We build CNC routers, and our customers want tools changed without an operator. We need a sliding linear tool magazine with 12 pockets, which hangs under the gantry, brings the tools out to the spindle and takes them back for cutting.

1. Tools: ISO30 holders, taper up, up to 2 kg each, with cutters up to 80 mm across in every pocket. The flange is plain, 50 mm, without drive slots. Its 60 degree V groove is 44.3 mm in diameter and 3.46 mm wide at the root. The pull stud ends 83 mm above the groove's middle.
2. Mounting: four M10 threads in the gantry's flat underside, 85 mm apart along the travel and 562 mm across. This face runs on over the parked tools, which must clear it.
3. Spindle: 120 mm across, its axis 310 mm in front of the front bolts, give or take 7 mm between machines. When parked, nothing, tools included, may come within 100 mm of that axis.
4. Size without tools, parked: 500 mm front to back, 1,400 mm wide, 130 mm below the gantry face. Mass up to 25 kg.
5. With every pocket loaded, the seats agree in height within 0.3 mm.
6. A tool entering or leaving a pocket pushes the spindle sideways with 150 N at most. Stored tools stay seated when the gantry accelerates at 5 m/s².
7. Out or back within 2 seconds. The router offers air at 6 bar, 24 V DC and two inputs; its controller must know when each end is reached.
8. Duty: 100 changes a day for ten years, in wood and aluminium dust. A worn pocket or a failed drive must come off with hand tools while the magazine stays on the gantry.
9. Volume: 300 a year, at a middle price. The maker is a small machine shop. Its mill is too short for a piece as long as the row; its router table is long enough but doesn't tap or ream.

# The design

**What the tools and the gantry ask**

1. Twelve tools weigh 12 × 20 = 240 N. They hang in front of whatever guides them, so the worst case is the row fully out and fully loaded.
2. An 80 mm cutter must park 100 mm clear of the spindle's axis, so the stroke is at least 100 + 40 = 140 mm. I take 175 mm, which leaves 135 mm.
3. The groove's middle must lie more than 83 mm below the gantry face. I put it at 86.5 mm, so the studs pass with 3.5 mm to spare. The bar under the forks then ends 118 mm below the face.
4. The pitch is 105 mm. Neighbouring 80 mm cutters have 25 mm between them, the spindle clears the next flange by 105 − 60 − 25 = 20 mm, and the row is 11 × 105 + 76 = 1,231 mm wide.

**Reaching the spindle from a short mounting**

5. Two size 20 profile rails, 415 mm apart, move with the row; their blocks stay fixed. With fixed rails, a 92 mm block and the least stroke need 92 + 140 = 232 mm of fixed plate, while the gantry bolts span only 85 mm. With moving rails the mounting plate is 130 mm long. The price is lever: at full reach the tools hang 331 mm in front of the blocks' middle, so 240 N gives 79 N m. With the row's own weight it is about 105 N m, or 53 N m a block. I use long flange blocks.
6. The rails are 285 mm long and leave 285 − 92 = 193 mm of travel, so both blocks stay wholly on them over the stroke.
7. Risers 35 mm high set the stud clearance and make room for the drive between the two plates. A drive behind the slide plate would take 128 + 232 + 234 = 594 mm even at a 140 mm stroke, over the 500 mm allowed.

**Driving it**

8. Only two places are needed, and air is at hand. An electric screw would need only about 150 N × 0.14 m / 2 s = 11 W, but it adds a motor, a controller and a screw to keep clean. I choose an ISO 15552 air cylinder, bore 32, the smallest of that standard. At 6 bar it gives 804 mm² × 0.6 = 483 N out and 691 × 0.6 = 415 N back.
9. Flow controls throttle the exhaust. Two reed switches on the barrel report the ends of the stroke.
10. The cylinder's bracket sits in a notch that is open to the front, so the drive comes out forwards. The rod passes an 11 mm hole in its bracket and is clamped by nuts, which takes up misalignment.
11. If the rod comes loose, a catch screw in the slide plate meets the cylinder bracket 2 mm past the stroke. The rails then still have 12 mm in hand.

**Holding a tool without a moving jaw**

12. Each pocket is a one-piece spring fork. Separate jaws with pivots and springs would multiply the pieces by twelve and give the dust joints to fill. Nylon alone would creep under the screws and lose grip, as the arms stay sprung. So PA6 is moulded over an 8 mm C45 core.
13. The mouth is 48 mm, so a 50 mm flange springs each arm 1 mm aside. Seated, each nose stays sprung by 0.3 mm. I estimate 90 N to snap in, and up to 120 N with high friction.
14. A rib in the fork enters the V groove and carries the weight.
15. A steel leaf, 3.3 mm wide and 8 mm high, runs up each arm. Sprung 1 mm, it alone takes about 39 N at the nose; 39 × 74 mm / 14.5 mm³ is about 200 MPa at its root.

**Keeping twelve seats level**

16. The fork bar is 28 mm thick. At each end, four tools hang outside the outer bar screws, at 90, 195, 300 and 405 mm. With I = 137,000 mm⁴ they lower the last seat by Σ Pa²(3L − a)/6EI = 0.09 mm. A 20 mm bar would give 0.26 mm and leave almost nothing for the plate and guides.
17. A 3 mm step along the bar lines up all the forks. Each meets it with two pads.

**Making 300 a year in a small shop**

- Plates, risers and brackets: 6061-T6, milled and anodised. This asks for stock thicknesses, round inside corners and parallel faces to grip.
- Fork bar: cut on the router table from 30 mm flat bar, 1 mm off each face and the fork seat last, so that it stays straight. It is tapped and reamed on the drill press.
- Slide plate: both rail beds in one set-up, so that the rails lie parallel; through holes follow on the drill press.
- Forks: 3,600 a year pay for an injection mould. It parts at the rib's crest, and the fork is cored from below to keep the walls even.
- Cores: laser cut, drilled and counterbored, tumbled and zinc plated. Cross holes let the nylon key in.
- Bought: rails, blocks, cylinder, flow controls, switches, shut-off valve, dowels and screws.

**Building from the bar upwards**

1. Press two dowels into the bar; screw on the slide plate.
2. Screw each rail against its shoulder, press in the caps and feed on the blocks.
3. Screw the risers to the blocks. Only the near riser is pinned to the mounting plate; the far one is tightened after running the slide, so that it follows its rail.
4. Fit flow controls, switches, bracket and inner nut to the cylinder. Slide it in from the front, screw the bracket into the notch and fit the catch screw.
5. Fit the rod bracket and set its nuts, then screw on the forks.
6. Bolt the magazine to the gantry from below with the row run out, as the parked bar covers the front bolts.

**Check against the brief**

1. Tools: met for plain flanges. 80 mm cutters clear each other by 25 mm and the bar by 16 mm. Slotted flanges are not provided for.
2. Mounting: met. The studs clear the gantry by 3.5 mm, which is little; a taller stud would touch. The mounting plate is 584 mm wide, which leaves 5.5 mm outside each bolt slot and carries a 20 mm washer whole; at 580 mm the washer would overhang by 1 mm.
3. Spindle: met. The slots let the extended tools stand 302 to 323 mm in front of the front bolts, and parked cutters stay 135 mm from the axis.
4. Size and mass: met, 452 × 1,231 × 118 mm and 20.5 kg; the rear air fitting, if swung straight back, makes it 461 mm front to back, without its tube. The thick bar, about 7.3 kg, is the price of level seats.
5. Level seats: not shown. The bar bends 0.09 mm under the tools and about 0.03 mm under its own weight; the plate, the guides, the step's flatness and the forks' moulding must share the other 0.18 mm, which is still to be worked out and tested.
6. Side force: missed in a jam; snapping in takes an estimated 65 to 120 N, to be tested; the force to pull out isn't worked out yet. Hold: A 2 kg tool at 5 m/s² pulls with 10 N, and the fork should hold about 24 N when new; also to be tested. Without the nylon's share, which creeps, the leaves hold only 2 × 39 × 0.3 × 0.22 (the nose's slope) = 5 N before friction. Unless the nylon proves to keep enough, the leaf or the grip must grow. In a jam the cylinder can push with its full 483 N, over three times what the spindle may take. It can't be released until the air is limited to 1.8 bar out and 2.1 bar back while the row moves, a steady 145 N each way, and rises to 6 bar once the row is parked: with 24 kg of tools and about 15 kg of its own, the row pulls forwards with 195 N at 5 m/s², against 415 N. The low pressures leave only 25 N over the highest snap-in estimate for friction, so snapping, stroke time and the moving row's first blow in a jam are to be tested at them. Still to be worked out are the regulators and valves that give these pressures, the signal that switches them, and how they let the cylinder vent when the air is shut off. The model has none of these parts.
7. Time: estimated 0.2 m/s, so 0.9 s a stroke; to be tested. The 5/2 valve that switches the air is not included, and the brief offers neither one nor an output to drive it; the buyer must be asked for both. End signals: met while the rod nuts hold, as the switches sense the piston and not the row; to catch a loose rod, they must sense the slide plate instead.
8. Life: 250,000 changes at 250 working days a year, spread evenly, spring each fork about 42,000 times, but two tools that take turns spring theirs 250,000 times; to be tested to that figure, as are the guides and the rod seal in dust. Service: met. A fork comes off with two screws, and the cylinder comes out forwards once the rod bracket and the two screws in the notch are off and the two middle pockets are empty.
9. Volume and shop: met, as only the bar needs the long table. Price: not costed; the parts and the fork's mould must be priced before release.

The magazine has no guard of its own. It relies on the router having a guarded area that takes in the run-out row, which the buyer has yet to confirm, and air must be dumped before service. For this a 3/2 shut-off valve comes in the box, which vents the cylinder and can be locked, so that the row can't be driven while hands are in it. It goes into the router's air line just ahead of the 5/2 valve: one side of the cylinder then vents through it, the other through the 5/2 valve's exhaust. The model doesn't have this valve.

design.py (build123d, millimetres) builds the pieces and their assembly, and ends with product, the parts list, where each made piece names the folder of its shop programs. Its other words: bodies: what moves as one, the first standing still; joins: how the copies of a body hold; joints: a tree, each at 0 in the pose drawn; stops: copies that meet at the end of a range; order: each copy with the way it comes from, and how far; show: about six seconds of the product at work; stands: false if it is held, hung or bolted down; mounted: what a wall, door or bench holds; part_of: the larger machine; in_place: wound, tied or threaded where it sits; carries: the load of its use; yearly: how many are made in a year; spec: the ratings, loads, sizes and flows of such a product; harnesses: wires and cables with their ends, holds and runs, cut to length.

FILE: design.py
"""Sliding linear tool magazine for twelve ISO30 holders. It hangs under a router's gantry; air pushes the fork row out along +X."""
from math import cos, dist, radians, sin, sqrt, tan

from build123d import *


# Screws and their holes; all screws go in with medium threadlocker
M3, M4, M5, M6, M10 = 3, 4, 5, 6, 10
M6_CLEAR, M6_HEAD, M6_CBORE, CBORE_DEPTH = 6.6, 10, 11, 6.5
M6_CORE, TAP_DEPTH, CORE_DEPTH = 5, 15, 18
FOOT_WASHER, ROD_WASHER, LOCK_WASHER = (6.4, 12, 1.6), (10.5, 20, 2), (10.2, 18, 2.2)  # bore, outside, thickness
NUT_H, THIN_NUT_H = 8.4, 5
DOWEL_D, DOWEL_L, DOWEL_TIGHT, DOWEL_FREE = 6, 16, 5.98, 6.03
DOWEL_DRILL, REAM_DEPTH, DOWEL_DEPTH = 5.8, 9, 11
EDGE_BREAK = 0.5

# Fork bar: x = 0 is the step that lines the forks up
POCKETS, PITCH = 12, 105
BAR_L, BAR_BACK, BAR_FRONT, BAR_R = 1220, -53, 30, 20
BAR_T, STEP_DEPTH = 28, 3  # thick enough to keep the loaded seats level within 0.3

# Fork: nylon moulded over a steel core; x = 0 is its back, z = 0 the crest of its rib
FORK_L, FORK_T, FORK_ROOT_W = 107.5, 13, 60
FORK_CORNER, PAD_H, PAD_W = 5, 0.5, 7  # two pads on its back meet the step
FORK_ARM, FORK_ARM_R = [(FORK_L, 29), (97, 37), (77, 38.5)], 100
SEAT_X, NOSE_R, LEAD_IN = 86, 4, 10
GRIP = 0.3  # a seated flange keeps each nose sprung so far aside
MOUTH = 48
FLANGE_D, GROOVE_D, GROOVE_W, GROOVE_ANGLE = 50, 44.3, 3.46, 60  # a router's ISO30 holder, without drive slots; V groove of DIN 69871, 59.3 over pins of 7
CREST_PLAY, FLANK_PLAY = 0.35, 0.2
RELIEF_X, RELIEF_R, RELIEF_ANGLE = 41, 7, 8
NICK, NICK_W = [(90.5, 20), (89, 31)], 1.2
FORK_SCREW_X, FORK_SCREW_PITCH, FORK_CBORE = 8.5, 42, 12
SPARE_HOLE_X, SPARE_HOLE_D = 14.5, 4
PIN_HOLES = [(19.5, 21, 3.5), (57.5, 26, 4), (77.5, 30.5, 3)]  # x, y, diameter of the pins that hold the core down in the mould
FORK_WALL, SHEATH, CORING_R, DRAFT = 2, 1.2, 1, 1  # cored out from below

# Fork core: it lies flush in the fork's underside, so that the screws clamp steel to the bar; its ears show at both sides
CORE_T = 8
EAR_BACK, EAR_FRONT, EAR_PROUD = 7.5, 18.5, 0.2
CORE_BACK, YOKE_FRONT, EYE_INNER, EYE_OUTER, CORE_CORNER, CORE_R = 2, 6, 13, 27.5, 3.5, 2
LEAF, LEAF_W, LEAF_R = [(16, 20), (40, 22), (80, 31), (92, 30.5)], 3.3, 40  # springs aside with its arm, and carries the tool on edge
CORE_JAW = [(68, 29), (75, 25), (85, 27), (93, 26), (107, 27.5), (96.5, 34.5), (90, 34.5), (86, 31)]  # backs the seat and the nose
CORE_HOLE, CORE_FLOOR = 6.2, 4
KEY_D, KEY_X = 3, 93  # cross holes in the yoke and the jaws, which the nylon fills

# Slide plate and guides: rail 20, long flange block 20
SLIDE_L, SLIDE_W, SLIDE_T, SLIDE_FRONT = 285, 440, 12, -20
BAR_SCREWS = [(x, y) for x in (-47, -27) for y in (-173, -68, 68, 173)]
BAR_DOWELS = [(-44, -150), (-44, 150)]
DOWEL_SLOT_L, DOWEL_SLOT_W, DOWEL_SLOT_DEPTH = 8, 6.05, 9  # under the slide plate: the far dowel only squares the bar
BED_DEPTH = 2  # each rail is set against the shoulder of its bed
CATCH_Y, OVERRUN = 28.5, 2  # if the rod comes loose, the catch screw meets the cylinder bracket before the rails leave their blocks
RAIL_SPAN, RAIL_W, RAIL_H, RAIL_PITCH, RAIL_END, RAIL_HOLES = 415, 20, 17.5, 60, 15, 5
RAIL_HOLE, RAIL_CBORE, RAIL_CBORE_DEPTH, CAP_D, CAP_T = 6, 9.5, 8.5, 9.65, 2.5
BLOCK_X, BLOCK_H, BLOCK_CLEAR, BLOCK_W, BLOCK_FLANGE_W, BLOCK_FLANGE_T = -70, 30, 4.6, 44, 63, 10
BLOCK_L, END_CAP_L, WIPER_L = 65, 10.5, 3
BLOCK_HOLES, WIPER_SCREWS, NIPPLE_Z, NIPPLE_ANGLE = (40, 53), [(-16, 15), (16, 15)], 24, 45
RISER_L, RISER_W, RISER_H, RISER_CBORE_DEPTH = 74, 70, 35, 14  # high enough for the holders' pull studs to pass under the gantry
RISER_LIP, RISER_DOWELS = 5, [(-28, 0), (28, 0)]  # the block lies against the lip; only the near riser is pinned, the far one follows its rail
RISER_HOLES = (60, 40)

# Mounting plate
MOUNT_X, MOUNT_W, MOUNT_L, MOUNT_T, MOUNT_CORNER = -94, 130, 584, 15, 4
SLOT_L, SLOT_W, SLOT_PITCH = 31, 11, (85, 562)  # for M10 gantry bolts
NOTCH_X, NOTCH_W = -75, 62
NOTCH_R = 2  # the cutter's corner

# Air cylinder: ISO 15552, bore 32, rod thread M10 x 1.25, ports G1/8
BORE, STROKE, ROD_D = 32, 175, 12
ROD_HEIGHT = 27  # over the slide plate
CYL_L, CYL_SQUARE, CYL_CAP_L, CYL_HOLES, CYL_THREAD_L = 94 + STROKE, 45, 27, 32.5, 16
SPIGOT_D, SPIGOT_L, ROD_SHOULDER, ROD_THREAD_L = 30, 15, 26, 40
BARREL_D, LOBE_D = 37, 11
CAP_BOLT_D, CAP_BOLT_L, CAP_BOLT_SHANK = 9, 18, 21
PORT_D, PORT_DEPTH = 9.73, 8.5
ELBOW_THREAD_L, ELBOW_H, SOCKET_Z, SOCKET_L, TUBE_D = 6, 23, 13, 20, 8
ELBOW_SWINGS = (45, 180)
SWITCH_L, SWITCH_W, SWITCH_H, CLAMP_L = 28, 11, 7, 12
SWITCH_INSET = 22
LEAD_D, COIL_TURNS, COIL_TILT, COIL_FAN, TIE_ANGLE = 3, 4, 12, 9, 135
COILS = [(-301, -93, 6, 44), (-296, -85, -8, 36)]  # x, y, height over the rod and radius of each coiled lead
COIL_ANGLES = [(-15, 1185), (75, 1470)]  # where each begins and ends, from its tie
TIE_W, TIE_T, TIE_CORE = 2.5, 1, 2.2

# Brackets
BRACKET_T = 15
CYL_BRACKET_W = 60
CYL_BRACKET_CHAMFER = 1  # clears the notch's round corners
SPIGOT_HOLE, NOTCH_SCREW_PITCH, CYL_BRACKET_DROP = 30.2, 30, 24
ROD_BRACKET_X, ROD_HOLE, UPRIGHT_W = -41, 11, 25
FOOT_W, FOOT_H, FOOT_SCREW_PITCH, FOOT_R = 54, 14, 42, 2.5

# Places that follow
SLIDE_TOP = BAR_T + SLIDE_T
ROD_Z = SLIDE_TOP + ROD_HEIGHT
SLIDE_BACK = SLIDE_FRONT - SLIDE_L
BLOCK_END = BLOCK_L / 2 + END_CAP_L + WIPER_L
BED_Z = SLIDE_TOP - BED_DEPTH
SHOULDER_Y = (RAIL_SPAN - RAIL_W) / 2
RISER_Z = BED_Z + BLOCK_H
MOUNT_Z = RISER_Z + RISER_H
MOUNT_TOP = MOUNT_Z + MOUNT_T
STEP_Z = BAR_T - STEP_DEPTH
FORK_Z = STEP_Z + FORK_T / 2
NOSE = Vector(SEAT_X + sqrt((FLANGE_D / 2 + NOSE_R - GRIP) ** 2 - (MOUTH / 2 + NOSE_R) ** 2), MOUTH / 2 + NOSE_R)  # centre of its round
BARREL_L = CYL_L - 2 * CYL_CAP_L
BARREL_X = NOTCH_X - CYL_CAP_L - BARREL_L
PORT_XS = (BARREL_X - CYL_CAP_L / 2, NOTCH_X - CYL_CAP_L / 2)
SWITCH_XS = (BARREL_X + SWITCH_INSET, BARREL_X + BARREL_L - SWITCH_INSET)
LEAD_Z = ROD_Z + BARREL_D / 2 + SWITCH_H - LEAD_D / 2
RAIL_YS = (-RAIL_SPAN / 2, RAIL_SPAN / 2)
FORK_YS = [(k - (POCKETS - 1) / 2) * PITCH for k in range(POCKETS)]


def corners(pitch, x=0, y=0):
    """Four places on a rectangle about x, y."""
    return [(x + i * pitch[0] / 2, y + j * pitch[1] / 2) for i, j in ((-1, -1), (1, -1), (1, 1), (-1, 1))]


FORK_SEATS = [(FORK_SCREW_X, side * FORK_SCREW_PITCH / 2) for side in (-1, 1)]
FORK_SCREWS = [(x, middle + y) for middle in FORK_YS for x, y in FORK_SEATS]
RAIL_SCREWS = [(SLIDE_BACK + RAIL_END + k * RAIL_PITCH, y) for y in RAIL_YS for k in range(RAIL_HOLES)]
FOOT_SCREWS = [(ROD_BRACKET_X + BRACKET_T / 2, side * FOOT_SCREW_PITCH / 2) for side in (-1, 1)]
BLOCK_SCREWS = [p for y in RAIL_YS for p in corners(BLOCK_HOLES, BLOCK_X, y)]
RISER_SCREWS = [p for y in RAIL_YS for p in corners(RISER_HOLES, BLOCK_X, y)]
MOUNT_DOWELS = [(BLOCK_X + x, RAIL_YS[0] + y) for x, y in RISER_DOWELS]
CATCH = (NOTCH_X - STROKE - OVERRUN - M6_HEAD / 2, CATCH_Y)
CYL_SCREWS = corners((CYL_HOLES, CYL_HOLES))  # y, z from the rod's axis
NOTCH_SCREWS = [(side * NOTCH_SCREW_PITCH / 2, MOUNT_Z + MOUNT_T / 2 - ROD_Z) for side in (-1, 1)]
CLAMP_SCREW = Location((-CYL_HOLES / 2, CYL_HOLES / 2)) * Rot(0, 0, 225) * Plane.YZ.offset(LOBE_D / 2 + 5).location
PORTS = [Location((x, CYL_SQUARE / 2, ROD_Z), (-90, 0, -swing)) for x, swing in zip(PORT_XS, ELBOW_SWINGS)]
SOCKET_MOUTH = Plane((SOCKET_L, 0, SOCKET_Z), z_dir=(1, 0, 0))
ON_BASE = (Align.CENTER, Align.CENTER, Align.MIN)
HANGING = (Align.CENTER, Align.CENTER, Align.MAX)


def make_fork_bar():
    with BuildPart() as bar:
        with BuildSketch() as outline:
            with Locations((BAR_BACK, 0)):
                Rectangle(BAR_FRONT - BAR_BACK, BAR_L, align=(Align.MIN, Align.CENTER))
            fillet(outline.vertices().group_by(Axis.X)[0], BAR_R)
        extrude(amount=BAR_T)
        with Locations((BAR_FRONT / 2, 0, STEP_Z)):
            Box(BAR_FRONT, BAR_L, STEP_DEPTH, align=ON_BASE, mode=Mode.SUBTRACT)
        chamfer(bar.edges().group_by(Axis.Z)[-1].sort_by(Axis.X)[-1], EDGE_BREAK)
        with Locations(*[(x, y, STEP_Z) for x, y in FORK_SCREWS], *[(x, y, BAR_T) for x, y in BAR_SCREWS]):
            CounterBoreHole(M6_CORE / 2, M6 / 2, TAP_DEPTH, CORE_DEPTH)
        with Locations(Plane.XY.offset(BAR_T)), Locations(*BAR_DOWELS):
            CounterBoreHole(DOWEL_DRILL / 2, DOWEL_TIGHT / 2, REAM_DEPTH, DOWEL_DEPTH)
    return bar.part


def make_slide_plate():
    with BuildPart() as plate:
        with Locations((SLIDE_FRONT - SLIDE_L / 2, 0)):
            Box(SLIDE_L, SLIDE_W, SLIDE_T - BED_DEPTH, align=ON_BASE)
            Box(SLIDE_L, 2 * SHOULDER_Y, SLIDE_T, align=ON_BASE)
        with Locations(Plane.XY.offset(SLIDE_T)):
            with Locations(*BAR_SCREWS):
                CounterBoreHole(M6_CLEAR / 2, M6_CBORE / 2, CBORE_DEPTH)
            with Locations(*RAIL_SCREWS):  # rail bed 20
                Hole(M5 / 2)
            with Locations(*FOOT_SCREWS, CATCH):
                Hole(M6 / 2)
            with Locations(BAR_DOWELS[0]):
                Hole(DOWEL_FREE / 2)
        with BuildSketch(), Locations(BAR_DOWELS[1]):
            SlotOverall(DOWEL_SLOT_L, DOWEL_SLOT_W, rotation=90)
        extrude(amount=DOWEL_SLOT_DEPTH, mode=Mode.SUBTRACT)
    return plate.part


def make_mounting_plate():
    with BuildPart() as plate:
        with BuildSketch() as outline:
            with Locations((MOUNT_X, 0)):
                Rectangle(MOUNT_W, MOUNT_L)
            chamfer(outline.vertices(), MOUNT_CORNER)
            with Locations((NOTCH_X, 0)):
                RectangleRounded(MOUNT_W, NOTCH_W, NOTCH_R, align=(Align.MIN, Align.CENTER), mode=Mode.SUBTRACT)
            with Locations(*corners(SLOT_PITCH, MOUNT_X)):
                SlotOverall(SLOT_L, SLOT_W, mode=Mode.SUBTRACT)
        extrude(amount=MOUNT_T)
        with Locations(Plane.XY.offset(MOUNT_T)), Locations(*RISER_SCREWS):
            CounterBoreHole(M6_CLEAR / 2, M6_CBORE / 2, CBORE_DEPTH)
        chamfer(plate.faces().sort_by(Axis.Z)[-1].edges(), EDGE_BREAK)
        with Locations(Plane.YZ.offset(NOTCH_X)), Locations(*[(y, MOUNT_T / 2) for y, _ in NOTCH_SCREWS]):
            CounterBoreHole(M6_CORE / 2, M6 / 2, TAP_DEPTH, CORE_DEPTH)
        with Locations(*MOUNT_DOWELS), Locations(Rot(180, 0, 0)):
            CounterBoreHole(DOWEL_DRILL / 2, DOWEL_FREE / 2, REAM_DEPTH, DOWEL_DEPTH)
    return plate.part


def make_riser():
    with BuildPart() as riser:
        Box(RISER_L, RISER_W, RISER_H, align=ON_BASE)
        with Locations((0, (RISER_W + BLOCK_FLANGE_W) / 4)):
            Box(RISER_L, (RISER_W - BLOCK_FLANGE_W) / 2, RISER_LIP, align=HANGING)
        with Locations(Plane.XY.offset(RISER_H)):
            with Locations(*corners(BLOCK_HOLES)):  # flange block 20 table
                CounterBoreHole(M6_CLEAR / 2, M6_CBORE / 2, RISER_CBORE_DEPTH)
            with Locations(*corners(RISER_HOLES)):
                CounterBoreHole(M6_CORE / 2, M6 / 2, TAP_DEPTH, CORE_DEPTH)
            with Locations(*RISER_DOWELS):
                CounterBoreHole(DOWEL_DRILL / 2, DOWEL_TIGHT / 2, REAM_DEPTH, DOWEL_DEPTH)
    return riser.part


def make_cylinder_bracket():
    """Z runs along the rod, from the face that takes the cylinder: ISO 15552 mounting 32."""
    with BuildPart() as bracket:
        with BuildSketch(), Locations((0, -CYL_BRACKET_DROP)):
            Rectangle(CYL_BRACKET_W, MOUNT_TOP - ROD_Z + CYL_BRACKET_DROP, align=(Align.CENTER, Align.MIN))
        extrude(amount=BRACKET_T)
        chamfer(bracket.edges().group_by(Axis.Z)[0].filter_by(Axis.Y), CYL_BRACKET_CHAMFER)
        with Locations(Plane.XY.offset(BRACKET_T)):
            Hole(SPIGOT_HOLE / 2)
            with Locations(*CYL_SCREWS, *NOTCH_SCREWS):
                CounterBoreHole(M6_CLEAR / 2, M6_CBORE / 2, CBORE_DEPTH)
    return bracket.part


def make_rod_bracket():
    """An upturned T; Z runs along the rod, y = 0 is the sole. The wide hole takes up errors of alignment."""
    with BuildPart() as bracket:
        with BuildSketch() as outline:
            Rectangle(FOOT_W, FOOT_H, align=(Align.CENTER, Align.MIN))
            Rectangle(UPRIGHT_W, ROD_HEIGHT + UPRIGHT_W / 2, align=(Align.CENTER, Align.MIN))
            fillet(outline.vertices().group_by(Axis.Y)[1].sort_by(Axis.X)[1:3], FOOT_R)
            with Locations((0, ROD_HEIGHT)):
                Circle(ROD_HOLE / 2, mode=Mode.SUBTRACT)
        extrude(amount=BRACKET_T)
        with Locations(Plane.XZ), Locations(*[(y, BRACKET_T / 2) for _, y in FOOT_SCREWS]):
            Hole(M6_CLEAR / 2)
    return bracket.part


def both_sides(points):
    """A closed outline from its half at +Y, given from front to back."""
    return [*points, *[(x, -y) for x, y in points[::-1]]]


def core_outline():
    flare = (FORK_ARM[-1][1] - FORK_ROOT_W / 2) / (FORK_ARM[-1][0] - FORK_CORNER)
    ear = [(x, FORK_ROOT_W / 2 + flare * (x - FORK_CORNER) + EAR_PROUD) for x in (EAR_FRONT, EAR_BACK)]
    back = [(EAR_BACK, EYE_OUTER), (CORE_BACK + CORE_CORNER, EYE_OUTER), (CORE_BACK, EYE_OUTER - CORE_CORNER)]
    with BuildLine() as leaf:
        FilletPolyline(*LEAF, radius=LEAF_R)
    with BuildSketch() as plan:
        Polygon(*CORE_JAW, align=None)
        fillet(plan.vertices().sort_by(Axis.X)[1:], CORE_R / 2)
        SlotArc(leaf.wire(), LEAF_W)
        mirror(about=Plane.XZ)
        Polygon(*both_sides([(YOKE_FRONT, EYE_INNER), (EAR_FRONT, EYE_INNER), *ear, *back]), align=None)
        fillet([v for v in plan.vertices() if CORE_BACK + 1 < v.X < BAR_FRONT and abs(v.Y) < EYE_OUTER - 1], CORE_R)
    return plan.sketch


def core_blank():
    """The core as the nylon meets it."""
    with BuildPart() as blank:
        extrude(core_outline(), amount=CORE_T)
        with Locations(Location((KEY_X, 0, CORE_T / 2), (90, 0, 0))):
            Hole(KEY_D / 2)
        with Locations(Plane.YZ), Locations((0, CORE_T / 2)):
            Hole(KEY_D / 2)
    return blank.part


def make_fork_core():
    with BuildPart() as core:
        add(core_blank())
        with Locations(Plane.XY.offset(CORE_T)), Locations(*FORK_SEATS):
            CounterBoreHole(CORE_HOLE / 2, M6_CBORE / 2, CORE_T - CORE_FLOOR)
    return core.part


def fork_outline():
    """The fork's plan before the seat is cut."""
    root, flare = FORK_ROOT_W / 2, RELIEF_R + (SEAT_X - RELIEF_X) * tan(radians(RELIEF_ANGLE))
    with BuildSketch() as plan:
        Polygon(*both_sides([*FORK_ARM, (FORK_CORNER, root), (PAD_H, root - FORK_CORNER)]), align=None)
        widest = plan.vertices().sort_by(Axis.Y)
        fillet([widest[0], widest[-1]], FORK_ARM_R)
        with Locations((RELIEF_X, 0)):
            Circle(RELIEF_R, mode=Mode.SUBTRACT)
        Polygon(*both_sides([(SEAT_X, flare), (RELIEF_X, RELIEF_R)]), align=None, mode=Mode.SUBTRACT)
        with Locations((FORK_L, 0)):
            Rectangle(FLANGE_D, FLANGE_D / 2, mode=Mode.SUBTRACT)
    return plan.sketch


def fork_coring():
    """The pockets in the underside, which keep the walls even and the arms supple."""
    with BuildPart() as coring:
        with BuildSketch(Plane.XY.offset(-FORK_T / 2)):
            add(fork_outline())
            with Locations((SEAT_X, 0)):
                Circle(FLANGE_D / 2, mode=Mode.SUBTRACT)
            offset(amount=-FORK_WALL - CORING_R)
            add(offset(core_outline(), SHEATH + CORING_R, mode=Mode.PRIVATE), mode=Mode.SUBTRACT)
            Rectangle(2 * SEAT_X, PITCH, mode=Mode.INTERSECT)
            offset(amount=CORING_R)
        extrude(amount=FORK_T - FORK_WALL, taper=DRAFT)
        fillet(coring.edges().group_by(Axis.Z)[-1], FORK_WALL / 4)
    return coring.part


def make_fork():
    half, flange_r = FORK_T / 2, FLANGE_D / 2
    slope, flank = tan(radians(DRAFT)), tan(radians(GROOVE_ANGLE / 2))
    rib_r = GROOVE_D / 2 + CREST_PLAY
    crest, foot = (GROOVE_W / 2 - FLANK_PLAY + (r - GROOVE_D / 2) * flank for r in (rib_r, flange_r))
    upper = [(rib_r, crest), (flange_r, foot), (flange_r + slope * (half - foot), half)]
    jaw = [*upper[::-1], (rib_r - slope * crest, 0), *[(r, -z) for r, z in upper]]
    across = Vector(0, 1).rotate(Axis.Z, LEAD_IN)
    mouth = Plane(NOSE - across * (flange_r + NOSE_R), x_dir=across, z_dir=across.rotate(Axis.Z, -90))
    nick = [Vector(p) for p in NICK]
    nick_plane = Plane(nick[0], z_dir=(nick[1] - nick[0]).rotate(Axis.Z, -90))
    with BuildPart() as seat:  # one half, as far forward as the nick, with the rib that enters the holder's groove
        with BuildSketch(Plane.XZ.shift_origin((SEAT_X, 0, 0))):
            Polygon(*jaw, (0, -half), (0, half), align=None)
        revolve(axis=Axis((SEAT_X, 0, 0), (0, 0, 1)), revolution_arc=180)
        split(bisect_by=nick_plane, keep=Keep.BOTTOM)
    with BuildPart() as entry:  # the lead-in, and the round nose as far back as the nick
        with BuildSketch(mouth) as section:
            Polygon(*jaw, (0, -half), (0, half), align=None)
        revolve(axis=Axis(NOSE, (0, 0, -1)), revolution_arc=90)
        extrude(section.sketch, amount=flange_r, dir=mouth.z_dir)
        split(bisect_by=nick_plane)
    with BuildPart() as fork:
        extrude(fork_outline(), amount=half, taper=DRAFT)
        with BuildSketch():
            SlotCenterPoint((nick[0] + nick[1]) / 2, nick[1], NICK_W)
            mirror(about=Plane.XZ)
        extrude(amount=half, taper=-DRAFT, mode=Mode.SUBTRACT)
        mirror(about=Plane.XY)
        with Locations(*[(PAD_H, y) for _, y in FORK_SEATS]):
            Box(2 * PAD_H, PAD_W, FORK_T)
        for room in (seat.part, entry.part):
            add([room, room.mirror(Plane.XZ)], mode=Mode.SUBTRACT)
        add(fork_coring(), mode=Mode.SUBTRACT)
        with Locations((0, 0, -half)):
            add(core_blank(), mode=Mode.SUBTRACT)
        for x, y, d in [*PIN_HOLES, (*FORK_SEATS[1], FORK_CBORE)]:
            with Locations(*{(x, y, half), (x, -y, half)}):
                Hole(d / 2, FORK_T - CORE_T)
        with Locations((SPARE_HOLE_X, 0)):
            Hole(SPARE_HOLE_D / 2)
    return fork.part


# Bought parts


def rail_section(play=0):
    w = RAIL_W / 2
    side = [(w, 0), (w, 4.5), (w - 3, 7), (w - 3, 10), (w, 13), (w, 15), (w - 1.2, 15.8), (w - 1.5, RAIL_H)]
    with BuildSketch() as section:
        Polygon(*side, *[(-y, z) for y, z in side[::-1]], align=None)
        if play:
            offset(amount=play, kind=Kind.INTERSECTION)
    return section.sketch


def make_rail():
    with BuildPart() as rail:
        extrude(Plane.YZ * rail_section(), amount=SLIDE_L)
        with Locations(*[(RAIL_END + k * RAIL_PITCH, 0, RAIL_H) for k in range(RAIL_HOLES)]):
            CounterBoreHole(RAIL_HOLE / 2, RAIL_CBORE / 2, RAIL_CBORE_DEPTH)
    return rail.part


def make_rail_cap():
    with BuildPart() as cap:
        Cylinder(CAP_D / 2, CAP_T, align=HANGING)
    return cap.part


def block_section(inset, flange=False):
    """The guide block across the rail, from the rail's foot."""
    with BuildSketch() as section:
        with Locations((0, BLOCK_H - inset)):
            Rectangle(BLOCK_W - 2 * inset, BLOCK_H - BLOCK_CLEAR - inset, align=(Align.CENTER, Align.MAX))
            if flange:
                Rectangle(BLOCK_FLANGE_W, BLOCK_FLANGE_T, align=(Align.CENTER, Align.MAX))
        add(rail_section(0.03), mode=Mode.SUBTRACT)
    return Plane.YZ * section.sketch


def make_guide_block():
    with BuildPart() as block:
        extrude(block_section(0, flange=True), amount=BLOCK_L / 2, both=True)
        with Locations(*corners(BLOCK_HOLES)):
            Hole(M6 / 2)
        with Locations(Plane.YZ), Locations(*WIPER_SCREWS):
            Hole(M3 / 2)
    return block.part


def make_block_end_cap():
    with BuildPart() as cap:
        extrude(block_section(0.5), amount=END_CAP_L, dir=(1, 0, 0))
        with Locations(Plane.YZ):
            with Locations(*WIPER_SCREWS):
                Hole(1.6)
            with Locations((0, NIPPLE_Z)):
                Hole(M6 / 2)
    return cap.part


def make_block_wiper():
    with BuildPart() as wiper:
        extrude(block_section(1), amount=WIPER_L, dir=(-1, 0, 0))
        with Locations(Plane.YZ):
            with Locations(*WIPER_SCREWS):
                CounterSinkHole(1.6, 3.36, counter_sink_angle=90)
            with Locations((0, NIPPLE_Z)):
                Hole(3.1)
    return wiper.part


def make_wiper_screw():
    with BuildPart() as screw:
        Cone(M3 / 2, 3.36, 1.86, align=HANGING)
        Cylinder(M3 / 2, 20, align=HANGING)
        with BuildSketch():
            RegularPolygon(1, 6, major_radius=False)
        extrude(amount=-1.5, mode=Mode.SUBTRACT)
    return screw.part


def make_grease_nipple():
    with BuildPart() as nipple:
        Cylinder(M6 / 2, 10, align=HANGING)
        with BuildSketch():
            RegularPolygon(4, 6, major_radius=False)
        extrude(amount=4)
        with Locations(Location((0, 0, 5), (-NIPPLE_ANGLE, 0, 0))):
            Sphere(3.5)
            Cylinder(2, 9, align=ON_BASE)
            with Locations((0, 0, 10)):
                Sphere(3)
            Cylinder(0.75, 14, align=ON_BASE, mode=Mode.SUBTRACT)
        with Locations((0, 0, 6)):
            Cylinder(1, 16, align=HANGING, mode=Mode.SUBTRACT)
    return nipple.part


def barrel_section():
    with BuildSketch() as section:
        Circle(BARREL_D / 2)
        for angle in (45, -45):
            SlotCenterToCenter(CYL_HOLES * sqrt(2), LOBE_D, rotation=angle)
    return section.sketch


def make_cylinder_barrel():
    with BuildPart() as barrel:
        extrude(barrel_section(), amount=BARREL_L)
        Hole(BORE / 2)
        with Locations(*CYL_SCREWS):
            Hole(M6 / 2)
    return barrel.part


def cylinder_cap(front):
    """Z runs along the rod from the cap's middle; the port faces +X."""
    way = 1 if front else -1
    outside = Plane((0, 0, way * CYL_CAP_L / 2), z_dir=(0, 0, way))
    with BuildPart() as cap:
        with BuildSketch():
            RectangleRounded(CYL_SQUARE, CYL_SQUARE, 2)
        extrude(amount=CYL_CAP_L / 2, both=True)
        with Locations(outside), Locations(*CYL_SCREWS):
            CounterBoreHole(3.1, CAP_BOLT_D / 2 + 0.1, CAP_BOLT_L)
        with Locations(outside.offset(-CYL_CAP_L)):  # cushion room
            Hole(8, 18)
        with Locations(Plane.YZ.offset(CYL_SQUARE / 2)):
            CounterBoreHole(2.5, PORT_D / 2, PORT_DEPTH, CYL_SQUARE / 2)
        if front:
            with Locations(outside):
                Cylinder(SPIGOT_D / 2, SPIGOT_L, align=ON_BASE)
            Hole(ROD_D / 2 + 0.02)
    return cap.part


def make_cylinder_front_cap():
    return cylinder_cap(front=True)


def make_cylinder_rear_cap():
    return cylinder_cap(front=False)


def make_cap_bolt():
    """Holds a cap on the barrel; its head has the cylinder's mounting thread."""
    with BuildPart() as bolt:
        Cylinder(CAP_BOLT_D / 2, CAP_BOLT_L, align=HANGING)
        Cylinder(M6 / 2, CAP_BOLT_L + CAP_BOLT_SHANK, align=HANGING)
        Hole(M6 / 2, CYL_THREAD_L)
        with BuildSketch():
            RegularPolygon(3.05, 6, major_radius=False)
        extrude(amount=-3, mode=Mode.SUBTRACT)
    return bolt.part


def make_piston_rod():
    """z = 0 is the piston's back."""
    shoulder = BARREL_L + CYL_CAP_L + ROD_SHOULDER
    with BuildPart() as rod:
        Cylinder(BORE / 2 - 0.02, BARREL_L - STROKE, align=ON_BASE)
        Cylinder(ROD_D / 2, shoulder, align=ON_BASE)
        Cylinder(M10 / 2, shoulder + ROD_THREAD_L, align=ON_BASE)
        chamfer(rod.edges().sort_by(Axis.Z)[-1], 1)
        with Locations((0, 0, shoulder)), GridLocations(M10 + 2, 0, 2, 1):  # spanner flats
            Box(2, ROD_D, 6, align=HANGING, mode=Mode.SUBTRACT)
    return rod.part


def make_flow_control():
    """z = 0 is the port's face; the push-in socket points to +X."""
    with BuildPart() as elbow:
        Cylinder(PORT_D / 2, ELBOW_THREAD_L, align=HANGING)
        with BuildSketch():
            RegularPolygon(6.5, 6, major_radius=False)
        extrude(amount=5)
        with Locations((0, 0, ELBOW_H)):
            Cylinder(7, ELBOW_H - 5, align=HANGING)
        with Locations(SOCKET_MOUTH):
            Cylinder(6.5, SOCKET_L, align=HANGING)
            CounterBoreHole(2, TUBE_D / 2, 14, SOCKET_L)
        add(make_release_collar(), mode=Mode.SUBTRACT)
        Hole(2.5, SOCKET_Z + 3)
        Hole(M4 / 2)
    return elbow.part


def make_flow_needle():
    with BuildPart() as needle:
        Cylinder(M4 / 2, 7, align=HANGING)
        Cylinder(M4 / 2, 10, align=ON_BASE)
        with BuildSketch():  # lock nut
            RegularPolygon(4, 6, major_radius=False)
        extrude(amount=2.5)
        with Locations((0, 0, 10)):
            Cylinder(4, 4, align=ON_BASE)
    return needle.part


def make_release_collar():
    with BuildPart() as collar:
        with Locations(SOCKET_MOUTH.offset(-4)):  # barb
            Cylinder(5.3, 1, align=HANGING)
        with Locations(SOCKET_MOUTH):
            Cylinder(4.8, 4, align=HANGING)
            Cylinder(7, 3, align=ON_BASE)
            Hole(TUBE_D / 2)  # push-in 8
    return collar.part


def make_reed_switch():
    """It lies on top of the barrel, whose axis is Z."""
    with BuildPart() as switch:
        with BuildSketch(), Locations((0, (BARREL_D + SWITCH_H) / 2)):
            RectangleRounded(SWITCH_W, SWITCH_H, 1)
        extrude(amount=SWITCH_L / 2, both=True)
        with Locations(Plane.ZX.offset(BARREL_D / 2 + SWITCH_H)), Locations((SWITCH_L / 2 - 4, 0)):  # lamp window
            Hole(1.5, 1)
    return switch.part


def make_switch_clamp():
    """A hook on the barrel's near upper lobe, with a tongue that holds the switch down."""
    with BuildPart() as clamp:
        with BuildSketch():
            with Locations((SWITCH_W / 2, BARREL_D / 2 + SWITCH_H)):
                Rectangle((SWITCH_W + CYL_HOLES) / 2, 2, align=(Align.MAX, Align.MIN))
            with Locations((-CYL_HOLES / 2, CYL_HOLES / 2)):
                Circle((BARREL_D - CYL_HOLES) / 2 + SWITCH_H + 2)
            with Locations((0, BARREL_D / 2)):
                Rectangle(SWITCH_W, 2 * SWITCH_H, mode=Mode.SUBTRACT)
            add(barrel_section(), mode=Mode.SUBTRACT)
        extrude(amount=CLAMP_L / 2, both=True)
        with Locations(CLAMP_SCREW):
            Hole(M4 / 2, 6)
    return clamp.part


def make_set_screw(d, length):
    with BuildPart() as screw:
        Cylinder(d / 2, length, align=HANGING)
        with BuildSketch():
            RegularPolygon(d / 4, 6, major_radius=False)
        extrude(amount=-2, mode=Mode.SUBTRACT)
    return screw.part


def make_cap_screw(d, length):
    head, key = {M5: (8.5, 4), M6: (M6_HEAD, 5)}[d]
    with BuildPart() as screw:
        Cylinder(head / 2, d, align=ON_BASE)
        chamfer(screw.edges().sort_by(Axis.Z)[-1], EDGE_BREAK)
        Cylinder(d / 2, length, align=HANGING)
        with BuildSketch(Plane.XY.offset(d)):
            RegularPolygon(key / 2, 6, major_radius=False)
        extrude(amount=-0.55 * d, mode=Mode.SUBTRACT)
    return screw.part


def make_dowel():
    with BuildPart() as dowel:
        Cylinder(DOWEL_D / 2, DOWEL_L, align=ON_BASE)
        chamfer(dowel.edges().filter_by(GeomType.CIRCLE), EDGE_BREAK)
    return dowel.part


def make_nut(height):
    with BuildPart() as nut:
        Cylinder(9.25, height, align=ON_BASE)
        chamfer(nut.edges().filter_by(GeomType.CIRCLE), 1)
        with BuildSketch():
            RegularPolygon(8, 6, major_radius=False)
        extrude(amount=height, mode=Mode.INTERSECT)
        Hole(M10 / 2)
    return nut.part


def make_washer(bore, outside, thickness):
    with BuildPart() as washer:
        Cylinder(outside / 2, thickness, align=ON_BASE)
        Hole(bore / 2)
    return washer.part


def make_coil_tie():
    with BuildPart() as tie:
        Cylinder(TIE_CORE + LEAD_D / 2 + TIE_T, TIE_W)
        with Locations((-TIE_CORE - LEAD_D, 0)):  # twisted ends
            Box(2 * LEAD_D, 2 * TIE_T, TIE_W)
        Hole(TIE_CORE + LEAD_D / 2)
    return tie.part


def coil_place(k, angle=0):
    """Lays Z along coiled lead k, so many degrees past its tie."""
    x, y, z, radius = COILS[k]
    return Location((x, y, ROD_Z + z), (COIL_TILT, 0, TIE_ANGLE + angle)) * Pos(radius) * Rot(-90, 0, 0)


def along_rod(x, y=0, z=0):
    """Lays a piece's Z along the rod, at y, z from its axis."""
    return Location((x, y, ROD_Z + z)) * Plane.YZ.location

if __name__ == "__main__":
    fork, core, riser = make_fork(), make_fork_core(), make_riser()
    rail, rail_cap, block, end_cap, wiper, nipple = make_rail(), make_rail_cap(), make_guide_block(), make_block_end_cap(), make_block_wiper(), make_grease_nipple()
    elbow, needle, collar = make_flow_control(), make_flow_needle(), make_release_collar()
    switch, clamp, set_screw = make_reed_switch(), make_switch_clamp(), make_set_screw(M4, 5)
    wiper_screw, plug, cap_bolt = make_wiper_screw(), make_set_screw(M6, 10), make_cap_bolt()
    m5x18, (m6x10, m6x16, m6x20, m6x25, m6x30) = make_cap_screw(M5, 18), [make_cap_screw(M6, length) for length in (10, 16, 20, 25, 30)]
    foot_washer, dowel, tie = make_washer(*FOOT_WASHER), make_dowel(), make_coil_tie()
    block_ends = [Location((BLOCK_X, y, BED_Z), (0, 0, turn)) for y in RAIL_YS for turn in (180, 0)]
    wiper_faces = [end * Plane.YZ.offset(BLOCK_END).location for end in block_ends]
    cap_faces = [along_rod(NOTCH_X - CYL_L) * Rot(180, 0, 0), along_rod(NOTCH_X)]
    rod_seat = ROD_BRACKET_X + BRACKET_T
    assembly = Compound(children=[
        Location((0, 0, MOUNT_Z)) * make_mounting_plate(),  # Mounting plate-1
        Location((0, 0, 0)) * make_fork_bar(),  # Fork bar-1
        Location((0, 0, BAR_T)) * make_slide_plate(),  # Slide plate-1
        *[Location((BLOCK_X, y, RISER_Z)) * riser for y in RAIL_YS],  # Riser
        along_rod(NOTCH_X) * make_cylinder_bracket(),  # Cylinder bracket-1
        along_rod(ROD_BRACKET_X, z=-ROD_HEIGHT) * make_rod_bracket(),  # Rod bracket-1
        *[Location((0, y, FORK_Z)) * fork for y in FORK_YS],  # Fork
        *[Location((0, y, STEP_Z)) * core for y in FORK_YS],  # Fork core
        *[Location((x, y, BAR_T - DOWEL_L / 2)) * dowel for x, y in BAR_DOWELS],  # Bar dowel
        *[Location((x, y, MOUNT_Z - DOWEL_L / 2)) * dowel for x, y in MOUNT_DOWELS],  # Riser dowel
        *[Location((SLIDE_BACK, y, BED_Z)) * rail for y in RAIL_YS],  # Rail
        *[Location((x, y, BED_Z + RAIL_H)) * rail_cap for x, y in RAIL_SCREWS],  # Rail cap
        *[Location((BLOCK_X, y, BED_Z)) * block for y in RAIL_YS],  # Guide block
        *[end * Pos(BLOCK_L / 2) * end_cap for end in block_ends],  # Block end cap
        *[end * Pos(BLOCK_END) * wiper for end in block_ends],  # Block wiper
        *[face * Pos(y, z) * wiper_screw for face in wiper_faces for y, z in WIPER_SCREWS],  # Wiper screw
        *[face * Pos(0, NIPPLE_Z) * Rot(0, 0, side * NIPPLE_ANGLE) * nipple for face, side in zip(wiper_faces[0::2], (-1, 1))],  # Grease nipple
        *[face * Pos(0, NIPPLE_Z) * plug for face in wiper_faces[1::2]],  # Grease plug
        along_rod(BARREL_X) * make_cylinder_barrel(),  # Cylinder barrel-1
        along_rod(PORT_XS[0]) * make_cylinder_rear_cap(),  # Cylinder rear cap-1
        along_rod(PORT_XS[1]) * make_cylinder_front_cap(),  # Cylinder front cap-1
        *[face * Pos(y, z) * cap_bolt for face in cap_faces for y, z in CYL_SCREWS],  # Cap bolt
        along_rod(BARREL_X) * make_piston_rod(),  # Piston rod-1
        *[port * elbow for port in PORTS],  # Flow control
        *[port * Pos(0, 0, ELBOW_H) * needle for port in PORTS],  # Flow needle
        *[port * collar for port in PORTS],  # Release collar
        *[along_rod(x) * Rot(0, turn, 0) * switch for x, turn in zip(SWITCH_XS, (0, 180))],  # Reed switch
        *[along_rod(x) * clamp for x in SWITCH_XS],  # Switch clamp
        *[along_rod(x) * CLAMP_SCREW * set_screw for x in SWITCH_XS],  # Clamp screw
        *[coil_place(k) * tie for k in range(len(COILS))],  # Coil tie
        along_rod(ROD_BRACKET_X - THIN_NUT_H) * make_nut(THIN_NUT_H),  # Inner rod nut-1
        along_rod(rod_seat) * make_washer(*ROD_WASHER),  # Rod washer-1
        along_rod(rod_seat + ROD_WASHER[2]) * make_washer(*LOCK_WASHER),  # Lock washer-1
        along_rod(rod_seat + ROD_WASHER[2] + LOCK_WASHER[2]) * make_nut(NUT_H),  # Outer rod nut-1
        *[Location((x, y, STEP_Z + CORE_FLOOR)) * m6x16 for x, y in FORK_SCREWS],  # Fork screw
        *[Location((x, y, SLIDE_TOP - CBORE_DEPTH)) * m6x16 for x, y in BAR_SCREWS],  # Bar screw
        *[Location((x, y, BED_Z + RAIL_H - RAIL_CBORE_DEPTH)) * m5x18 for x, y in RAIL_SCREWS],  # Rail screw
        *[Location((x, y, MOUNT_Z - RISER_CBORE_DEPTH)) * m6x30 for x, y in BLOCK_SCREWS],  # Block screw
        *[Location((x, y, MOUNT_TOP - CBORE_DEPTH)) * m6x20 for x, y in RISER_SCREWS],  # Riser screw
        *[along_rod(NOTCH_X + BRACKET_T - CBORE_DEPTH, y, z) * m6x20 for y, z in CYL_SCREWS],  # Cylinder screw
        *[along_rod(NOTCH_X + BRACKET_T - CBORE_DEPTH, y, z) * m6x20 for y, z in NOTCH_SCREWS],  # Bracket screw
        *[Location((x, y, SLIDE_TOP + FOOT_H)) * foot_washer for x, y in FOOT_SCREWS],  # Foot washer
        *[Location((x, y, SLIDE_TOP + FOOT_H + FOOT_WASHER[2])) * m6x25 for x, y in FOOT_SCREWS],  # Foot screw
        Location((*CATCH, SLIDE_TOP)) * m6x10,  # Catch screw-1
    ])


def copies(piece, count):
    return [f"{piece}-{k + 1}" for k in range(count)]


def put(names, way, travel):
    return {"put": names, "from": way, "travel": travel}


def thread(d, pitch, start, end, male=False):
    return {"male": male, "d": d, "pitch": pitch, "from": start, "to": end}


def gold(folder):
    return {"folder": folder, "material": "aluminium 6061-T6", "finish": "#f7ae12 anodised aluminium"}


def coil_point(k, angle):
    """A place on coiled lead k, so many degrees past its tie. The turns lie two by two in the tie and fan out across from it."""
    lay = radians(45 + angle / COIL_TURNS)
    fan = COIL_FAN * (1 - cos(radians(angle))) / 2
    return (coil_place(k, angle) * Pos((TIE_CORE + fan) * cos(lay), -(TIE_CORE + fan / 4) * sin(lay))).position


def switch_lead(k, name, tied_to, *ways):
    """The switch's own lead, led along ways (heights over the rod) and tied to the cylinder where each but the last ends.
    The rest is coiled for delivery; at fitting it is unrolled and led up the gantry, to the router's 24 V and to an input."""
    start = (SWITCH_XS[k] - SWITCH_L / 2, 0, LEAD_Z)
    coil = [coil_point(k, angle) for angle in range(*COIL_ANGLES[k], 15)]
    spans = [[(x, y, ROD_Z + z) for x, y, z in way] for way in ways]
    spans[-1] += map(tuple, coil)
    ties = {f"tie on {copy}": {"tie": copy, "at": span[-1], "along": BEHIND} for copy, span in zip(tied_to, spans)}
    via, last = ["switch"], start
    for span, end in zip(spans, [*ties, "router"]):
        via += [round(sum(map(dist, [last, *span], span))), *span[:-1], end]
        last = span[-1]
    return {"name": f"{name} switch lead", "after": f"Clamp screw-{k + 1}", "holds": ties,
            "ends": {"switch": {"on": f"Reed switch-{k + 1}", "by": "lead", "at": start, "out": BEHIND},
                     "router": {"by": "open", "at": coil[-1], "out": (coil[-2] - coil[-1]).normalized()}},
            "runs": [{"via": via, "dressed": True}],  # it is the coil tie that keeps the turns together
            "cables": [{"kind": "2x0.14 grey cable", "d": LEAD_D, "from": "switch", "to": "router",
                        "cores": [["+24V", "1", "1", "brown", 0.02], [name.upper(), "2", "2", "blue", 0.02]]}]}


ABOVE, FRONT, BEHIND, FAR_SIDE = [0, 0, 1], [1, 0, 0], [-1, 0, 0], [0, 1, 0]
CYLINDER = f"double-acting air cylinder ISO 15552, bore {BORE}, stroke {STROKE}, cushioned, magnetic piston, long rod thread, 10 bar"
GUIDE_BLOCK = "linear guide flange block 20, long, with wipers and grease nipple"
ELBOW = "meter-out flow control elbow G1/8, push-in 8, 10 bar"
SWITCH = "cylinder reed switch 10-30 V 0.1 A, normally open, IP67, with lobe clamp and lead"
PORT_THREAD = thread(PORT_D, 0.907, [CYL_SQUARE / 2, 0, 0], [CYL_SQUARE / 2 - PORT_DEPTH, 0, 0])
ROD_END = BARREL_L + CYL_CAP_L + ROD_SHOULDER
PRESSURE, THRUST, TOOL_WEIGHT = 6, 483, 20

product = {
    "name": "Sliding linear 12-pocket tool magazine",
    "yearly": 300,
    "part_of": "CNC router",
    "stands": False,
    "mounted": ["Mounting plate-1"],
    "pieces": {
        "Mounting plate": gold("mounting_plate"),
        "Fork bar": gold("fork_bar"),
        "Slide plate": gold("slide_plate"),
        "Riser": gold("riser"),
        "Cylinder bracket": gold("cylinder_bracket"),
        "Rod bracket": gold("rod_bracket"),
        "Fork": {"folder": "fork", "material": "PA6", "finish": "white plastic"},  # each arm springs 1 aside as a holder passes; they have no joint
        "Fork core": {"folder": "fork_core", "material": "steel C45", "finish": "zinc steel"},
        "Rail": {"bought": f"linear guide rail 20 x {SLIDE_L}, hardened and ground", "material": "bearing steel 100Cr6", "finish": "steel", "grams": 630},
        "Rail cap": {"bought": "hole cap for rail 20", "material": "acetal (POM)", "finish": "#10d0a0 plastic", "grams": 0.2},
        "Guide block": {"bought": GUIDE_BLOCK, "material": "bearing steel 100Cr6", "finish": "steel", "grams": 490,  # it runs on four rows of balls
                        "threads": [thread(M6, 1, [x, y, BLOCK_H], [x, y, BLOCK_H - BLOCK_FLANGE_T]) for x, y in corners(BLOCK_HOLES)]
                        + [thread(M3, 0.5, [-BLOCK_L / 2, y, z], [BLOCK_L / 2, y, z]) for y, z in WIPER_SCREWS]},
        "Block end cap": {"bought": GUIDE_BLOCK, "material": "acetal (POM)", "finish": "#2f7d46 plastic", "grams": 11,
                          "threads": [thread(M6, 0.75, [0, 0, NIPPLE_Z], [END_CAP_L, 0, NIPPLE_Z])]},
        "Block wiper": {"bought": GUIDE_BLOCK, "material": "acetal (POM)", "finish": "#b01818 plastic", "grams": 3},  # its rubber lip touches the rail
        "Grease nipple": {"bought": GUIDE_BLOCK, "material": "steel", "finish": "zinc steel", "grams": 4, "threads": [thread(M6, 0.75, [0, 0, 0], [0, 0, -10], male=True)]},
        "Wiper screw": {"bought": GUIDE_BLOCK, "material": "steel", "finish": "blackened steel", "grams": 1, "threads": [thread(M3, 0.5, [0, 0, -2], [0, 0, -20], male=True)]},
        "Grease plug": {"bought": GUIDE_BLOCK, "material": "steel", "finish": "blackened steel", "grams": 2, "threads": [thread(M6, 0.75, [0, 0, 0], [0, 0, -10], male=True)]},
        "Cylinder barrel": {"bought": CYLINDER, "material": "aluminium 6063-T6", "finish": "aluminium", "grams": 400,
                            "threads": [thread(M6, 1, [x, y, 0], [x, y, BARREL_L]) for x, y in CYL_SCREWS]},
        "Cylinder rear cap": {"bought": CYLINDER, "material": "aluminium A380", "finish": "#3c4f60 paint", "grams": 120, "threads": [PORT_THREAD]},
        "Cylinder front cap": {"bought": CYLINDER, "material": "aluminium A380", "finish": "#3c4f60 paint", "grams": 140, "threads": [PORT_THREAD]},
        "Cap bolt": {"bought": CYLINDER, "material": "steel", "finish": "zinc steel", "grams": 10,
                     "threads": [thread(M6, 1, [0, 0, -3], [0, 0, -CYL_THREAD_L]), thread(M6, 1, [0, 0, -CAP_BOLT_L], [0, 0, -CAP_BOLT_L - CAP_BOLT_SHANK], male=True)]},
        "Piston rod": {"bought": CYLINDER, "material": "steel C45", "finish": "chrome", "grams": 310,  # rod, piston, magnet and seals as one
                       "threads": [thread(M10, 1.25, [0, 0, ROD_END], [0, 0, ROD_END + ROD_THREAD_L], male=True)]},
        "Flow control": {"bought": ELBOW, "material": "brass", "finish": "#2c3440 plastic", "grams": 16,  # a plastic body that swivels on a brass stem
                         "threads": [thread(PORT_D, 0.907, [0, 0, 0], [0, 0, -ELBOW_THREAD_L], male=True), thread(M4, 0.5, [0, 0, ELBOW_H], [0, 0, SOCKET_Z + 3])]},
        "Flow needle": {"bought": ELBOW, "material": "brass", "finish": "nickel", "grams": 3, "threads": [thread(M4, 0.5, [0, 0, 0], [0, 0, -7], male=True)]},
        "Release collar": {"bought": ELBOW, "material": "acetal (POM)", "finish": "#1c4fd8 plastic", "grams": 0.5},
        "Reed switch": {"bought": SWITCH, "material": "PA6", "finish": "light grey plastic", "grams": 4},
        "Switch clamp": {"bought": SWITCH, "material": "aluminium A380", "finish": "aluminium", "grams": 8,
                         "threads": [thread(4, 0.7, CLAMP_SCREW.position, (CLAMP_SCREW * Pos(0, 0, -5)).position)]},
        "Coil tie": {"bought": "twist tie 2.5 mm", "material": "PVC", "finish": "white plastic", "grams": 0.2},  # it has a wire core
        "Clamp screw": {"bought": "ISO4026 M4x5"},
        "Inner rod nut": {"bought": "ISO4035 M10x1.25"},
        "Rod washer": {"bought": "ISO7089 M10"},
        "Lock washer": {"bought": "lock washer DIN 127 for M10", "material": "spring steel", "finish": "zinc steel", "grams": 3},  # pressed flat, without its split
        "Outer rod nut": {"bought": "ISO4032 M10x1.25", "finish": "blackened steel"},
        "Fork screw": {"bought": "ISO4762 M6x16", "finish": "zinc steel"},
        "Bar screw": {"bought": "ISO4762 M6x16", "finish": "blackened steel"},
        "Rail screw": {"bought": "ISO4762 M5x18", "finish": "blackened steel"},
        "Block screw": {"bought": "ISO4762 M6x30", "finish": "blackened steel"},
        "Riser screw": {"bought": "ISO4762 M6x20", "finish": "blackened steel"},
        "Cylinder screw": {"bought": "ISO4762 M6x20", "finish": "blackened steel"},
        "Bracket screw": {"bought": "ISO4762 M6x20", "finish": "blackened steel"},
        "Foot washer": {"bought": "ISO7089 M6"},
        "Foot screw": {"bought": "ISO4762 M6x25", "finish": "zinc steel"},
        "Catch screw": {"bought": "ISO4762 M6x10", "finish": "blackened steel"},
        "Bar dowel": {"bought": "ISO2338 6x16"},
        "Riser dowel": {"bought": "ISO2338 6x16"},
    },
    "bodies": {
        "frame": ["Mounting plate-1"],
        "rack": ["Fork bar-1", "Slide plate-1", "Rod bracket-1", "Piston rod-1", "Inner rod nut-1", "Rod washer-1", "Lock washer-1", "Outer rod nut-1",
                 *copies("Fork", POCKETS), *copies("Fork core", POCKETS), *copies("Bar dowel", 2), "Catch screw-1",
                 *copies("Fork screw", len(FORK_SCREWS)), *copies("Bar screw", len(BAR_SCREWS)),
                 *copies("Rail", 2), *copies("Rail screw", len(RAIL_SCREWS)), *copies("Rail cap", len(RAIL_SCREWS)), *copies("Foot washer", 2), *copies("Foot screw", 2)],
    },
    "joins": [[cap, f"Rail-{k // RAIL_HOLES + 1}", "press"] for k, cap in enumerate(copies("Rail cap", len(RAIL_SCREWS)))]
    + [[f"Release collar-{k}", f"Flow control-{k}", "snap"] for k in (1, 2)]
    + [[*pair, "overmould"] for pair in zip(copies("Fork", POCKETS), copies("Fork core", POCKETS))]
    + [[f"{pin}-{k}", seat, "press"] for pin, seat in (("Bar dowel", "Fork bar-1"), ("Riser dowel", "Riser-1")) for k in (1, 2)],
    # The needles, the switches and the rod nuts are set and locked at fitting; they have no joints
    "joints": [{"name": "extend", "type": "slide", "on": "frame", "moves": "rack", "at": [BLOCK_X, 0, ROD_Z], "axis": FRONT, "range": [0, STROKE]}],
    "stops": [{"joint": "extend", "at": 0, "between": ["Piston rod-1", "Cylinder rear cap-1"]},
              {"joint": "extend", "at": STROKE, "between": ["Piston rod-1", "Cylinder front cap-1"]}],
    "order": [
        {"put": ["Fork bar-1"]},
        put(copies("Bar dowel", 2), ABOVE, 20),
        put(["Slide plate-1"], ABOVE, 20),
        put(copies("Bar screw", len(BAR_SCREWS)), ABOVE, 30),
        put(copies("Rail", 2), ABOVE, 20),
        put(copies("Rail screw", len(RAIL_SCREWS)), ABOVE, 35),
        put(copies("Rail cap", len(RAIL_SCREWS)), ABOVE, 10),
        *[put([f"Guide block-{k}", f"Grease nipple-{k}", f"Grease plug-{k}", *copies("Block end cap", 2 * k)[-2:], *copies("Block wiper", 2 * k)[-2:],
               *copies("Wiper screw", 4 * k)[-4:]], BEHIND, 300) for k in (1, 2)],
        {"group": "pinned riser", "steps": [{"put": ["Riser-1"]}, put(copies("Riser dowel", 2), ABOVE, 20)]},
        put(["@pinned riser"], ABOVE, 20),
        put(["Riser-2"], ABOVE, 20),
        put(copies("Block screw", len(BLOCK_SCREWS)), ABOVE, 50),
        put(["Mounting plate-1"], ABOVE, 25),
        put(copies("Riser screw", len(RISER_SCREWS)), ABOVE, 35),
        {"group": "drive", "steps": [
            {"put": ["Cylinder barrel-1", "Cylinder rear cap-1", "Cylinder front cap-1", "Piston rod-1", *copies("Cap bolt", 8)]},
            *[put([f"Flow control-{k}", f"Flow needle-{k}", f"Release collar-{k}"], FAR_SIDE, 15) for k in (1, 2)],
            *[put([f"Reed switch-{k}", f"Switch clamp-{k}"], [0, -1, 1], 30) for k in (1, 2)],
            put(copies("Clamp screw", 2), [0, -1, -1], 15),
            put(["Cylinder bracket-1"], FRONT, 75),
            put(copies("Cylinder screw", len(CYL_SCREWS)), FRONT, 35),
            put(["Inner rod nut-1"], FRONT, 45)]},
        put(["@drive"], FRONT, 340),  # with its switches set; it comes out the same way while the magazine stays on the gantry
        put(copies("Bracket screw", len(NOTCH_SCREWS)), FRONT, 35),
        put(["Catch screw-1"], ABOVE, 60),
        put(["Rod bracket-1"], FRONT, 45),
        put(copies("Foot washer", 2), ABOVE, 70),
        put(copies("Foot screw", 2), ABOVE, 95),
        put(["Rod washer-1"], FRONT, 25),
        put(["Lock washer-1"], FRONT, 25),
        put(["Outer rod nut-1"], FRONT, 25),
        *[step for k in range(1, POCKETS + 1)
          for step in ({"group": f"pocket {k}", "steps": [{"put": [f"Fork core-{k}"]}, put([f"Fork-{k}"], ABOVE, 20)]}, put([f"@pocket {k}"], ABOVE, 20))],
        put(copies("Fork screw", len(FORK_SCREWS)), ABOVE, 30),
        {"put": copies("Coil tie", len(COILS)), "in_place": "tied"},
    ],
    "harnesses": [switch_lead(0, "Retracted", ["Cylinder rear cap-1"], [(-320, 0, 24)], [(-331, -3, 24.5), (-337, -14, 24.5), (-333, -28, 24), (-324, -42, 20)]),
                  switch_lead(1, "Extended", ["Cylinder barrel-1", "Cylinder rear cap-1"],
                              [(-150, -5, 27), (-153, -20, 29), (-150, -29, 22), (-149, -29, 9), (-154, -24, 2), (-165, -20, 0)],
                              [(-290, -20, 0), (-310, -24, 0), (-320, -24, 0)], [(-332, -28, -4), (-338, -42, -11), (-338, -75, -15)])],
    "show": [{"move": {"extend": STROKE}, "seconds": 2}, {"move": {"extend": STROKE}, "seconds": 1.5}, {"move": {"extend": 0}, "seconds": 2}],
    "carries": [{"on": copies("Fork", POCKETS), "newtons": POCKETS * TOOL_WEIGHT}],
    "spec": {
        "size": [FORK_L - NOTCH_X + CYL_L, 1231, MOUNT_TOP],
        "grams": 20500,
        "volts": 24,
        # Each passage ends in its side of the cylinder, and the exhaust leaves by the same way
        "flows": [{"of": "air", "bar": PRESSURE, "in": (port * Pos(SOCKET_L, 0, SOCKET_Z)).position, "out": [x + inward * CYL_CAP_L / 3, 0, ROD_Z + ROD_D / 2 + 1]}
                  for port, x, inward in zip(PORTS, PORT_XS, (1, -1))],
        "work": [{"drive": "extend", "by": "fluid", "out": "extend", "travel": STROKE, "newtons": 150, "rated": THRUST}],  # outward; the rod's side pulls back with 415 N
        "loads": [{"on": "Fork-1", "newtons": TOOL_WEIGHT, "way": [0, 0, -1], "at": [SEAT_X, FORK_YS[0], FORK_Z]},
                  {"joint": "extend", "newtons": THRUST}, {"in": "Cylinder barrel-1", "bar": PRESSURE}],
        "mates": [["Fork-1", "ISO30 fork"], ["Flow control-1", "push-in 8"], ["Flow control-2", "push-in 8"], ["Rail-1", "rail 20"], ["Slide plate-1", "rail bed 20"],
                  ["Riser-1", "flange block 20 table"], ["Cylinder bracket-1", "ISO mounting 32"]],
    },
}
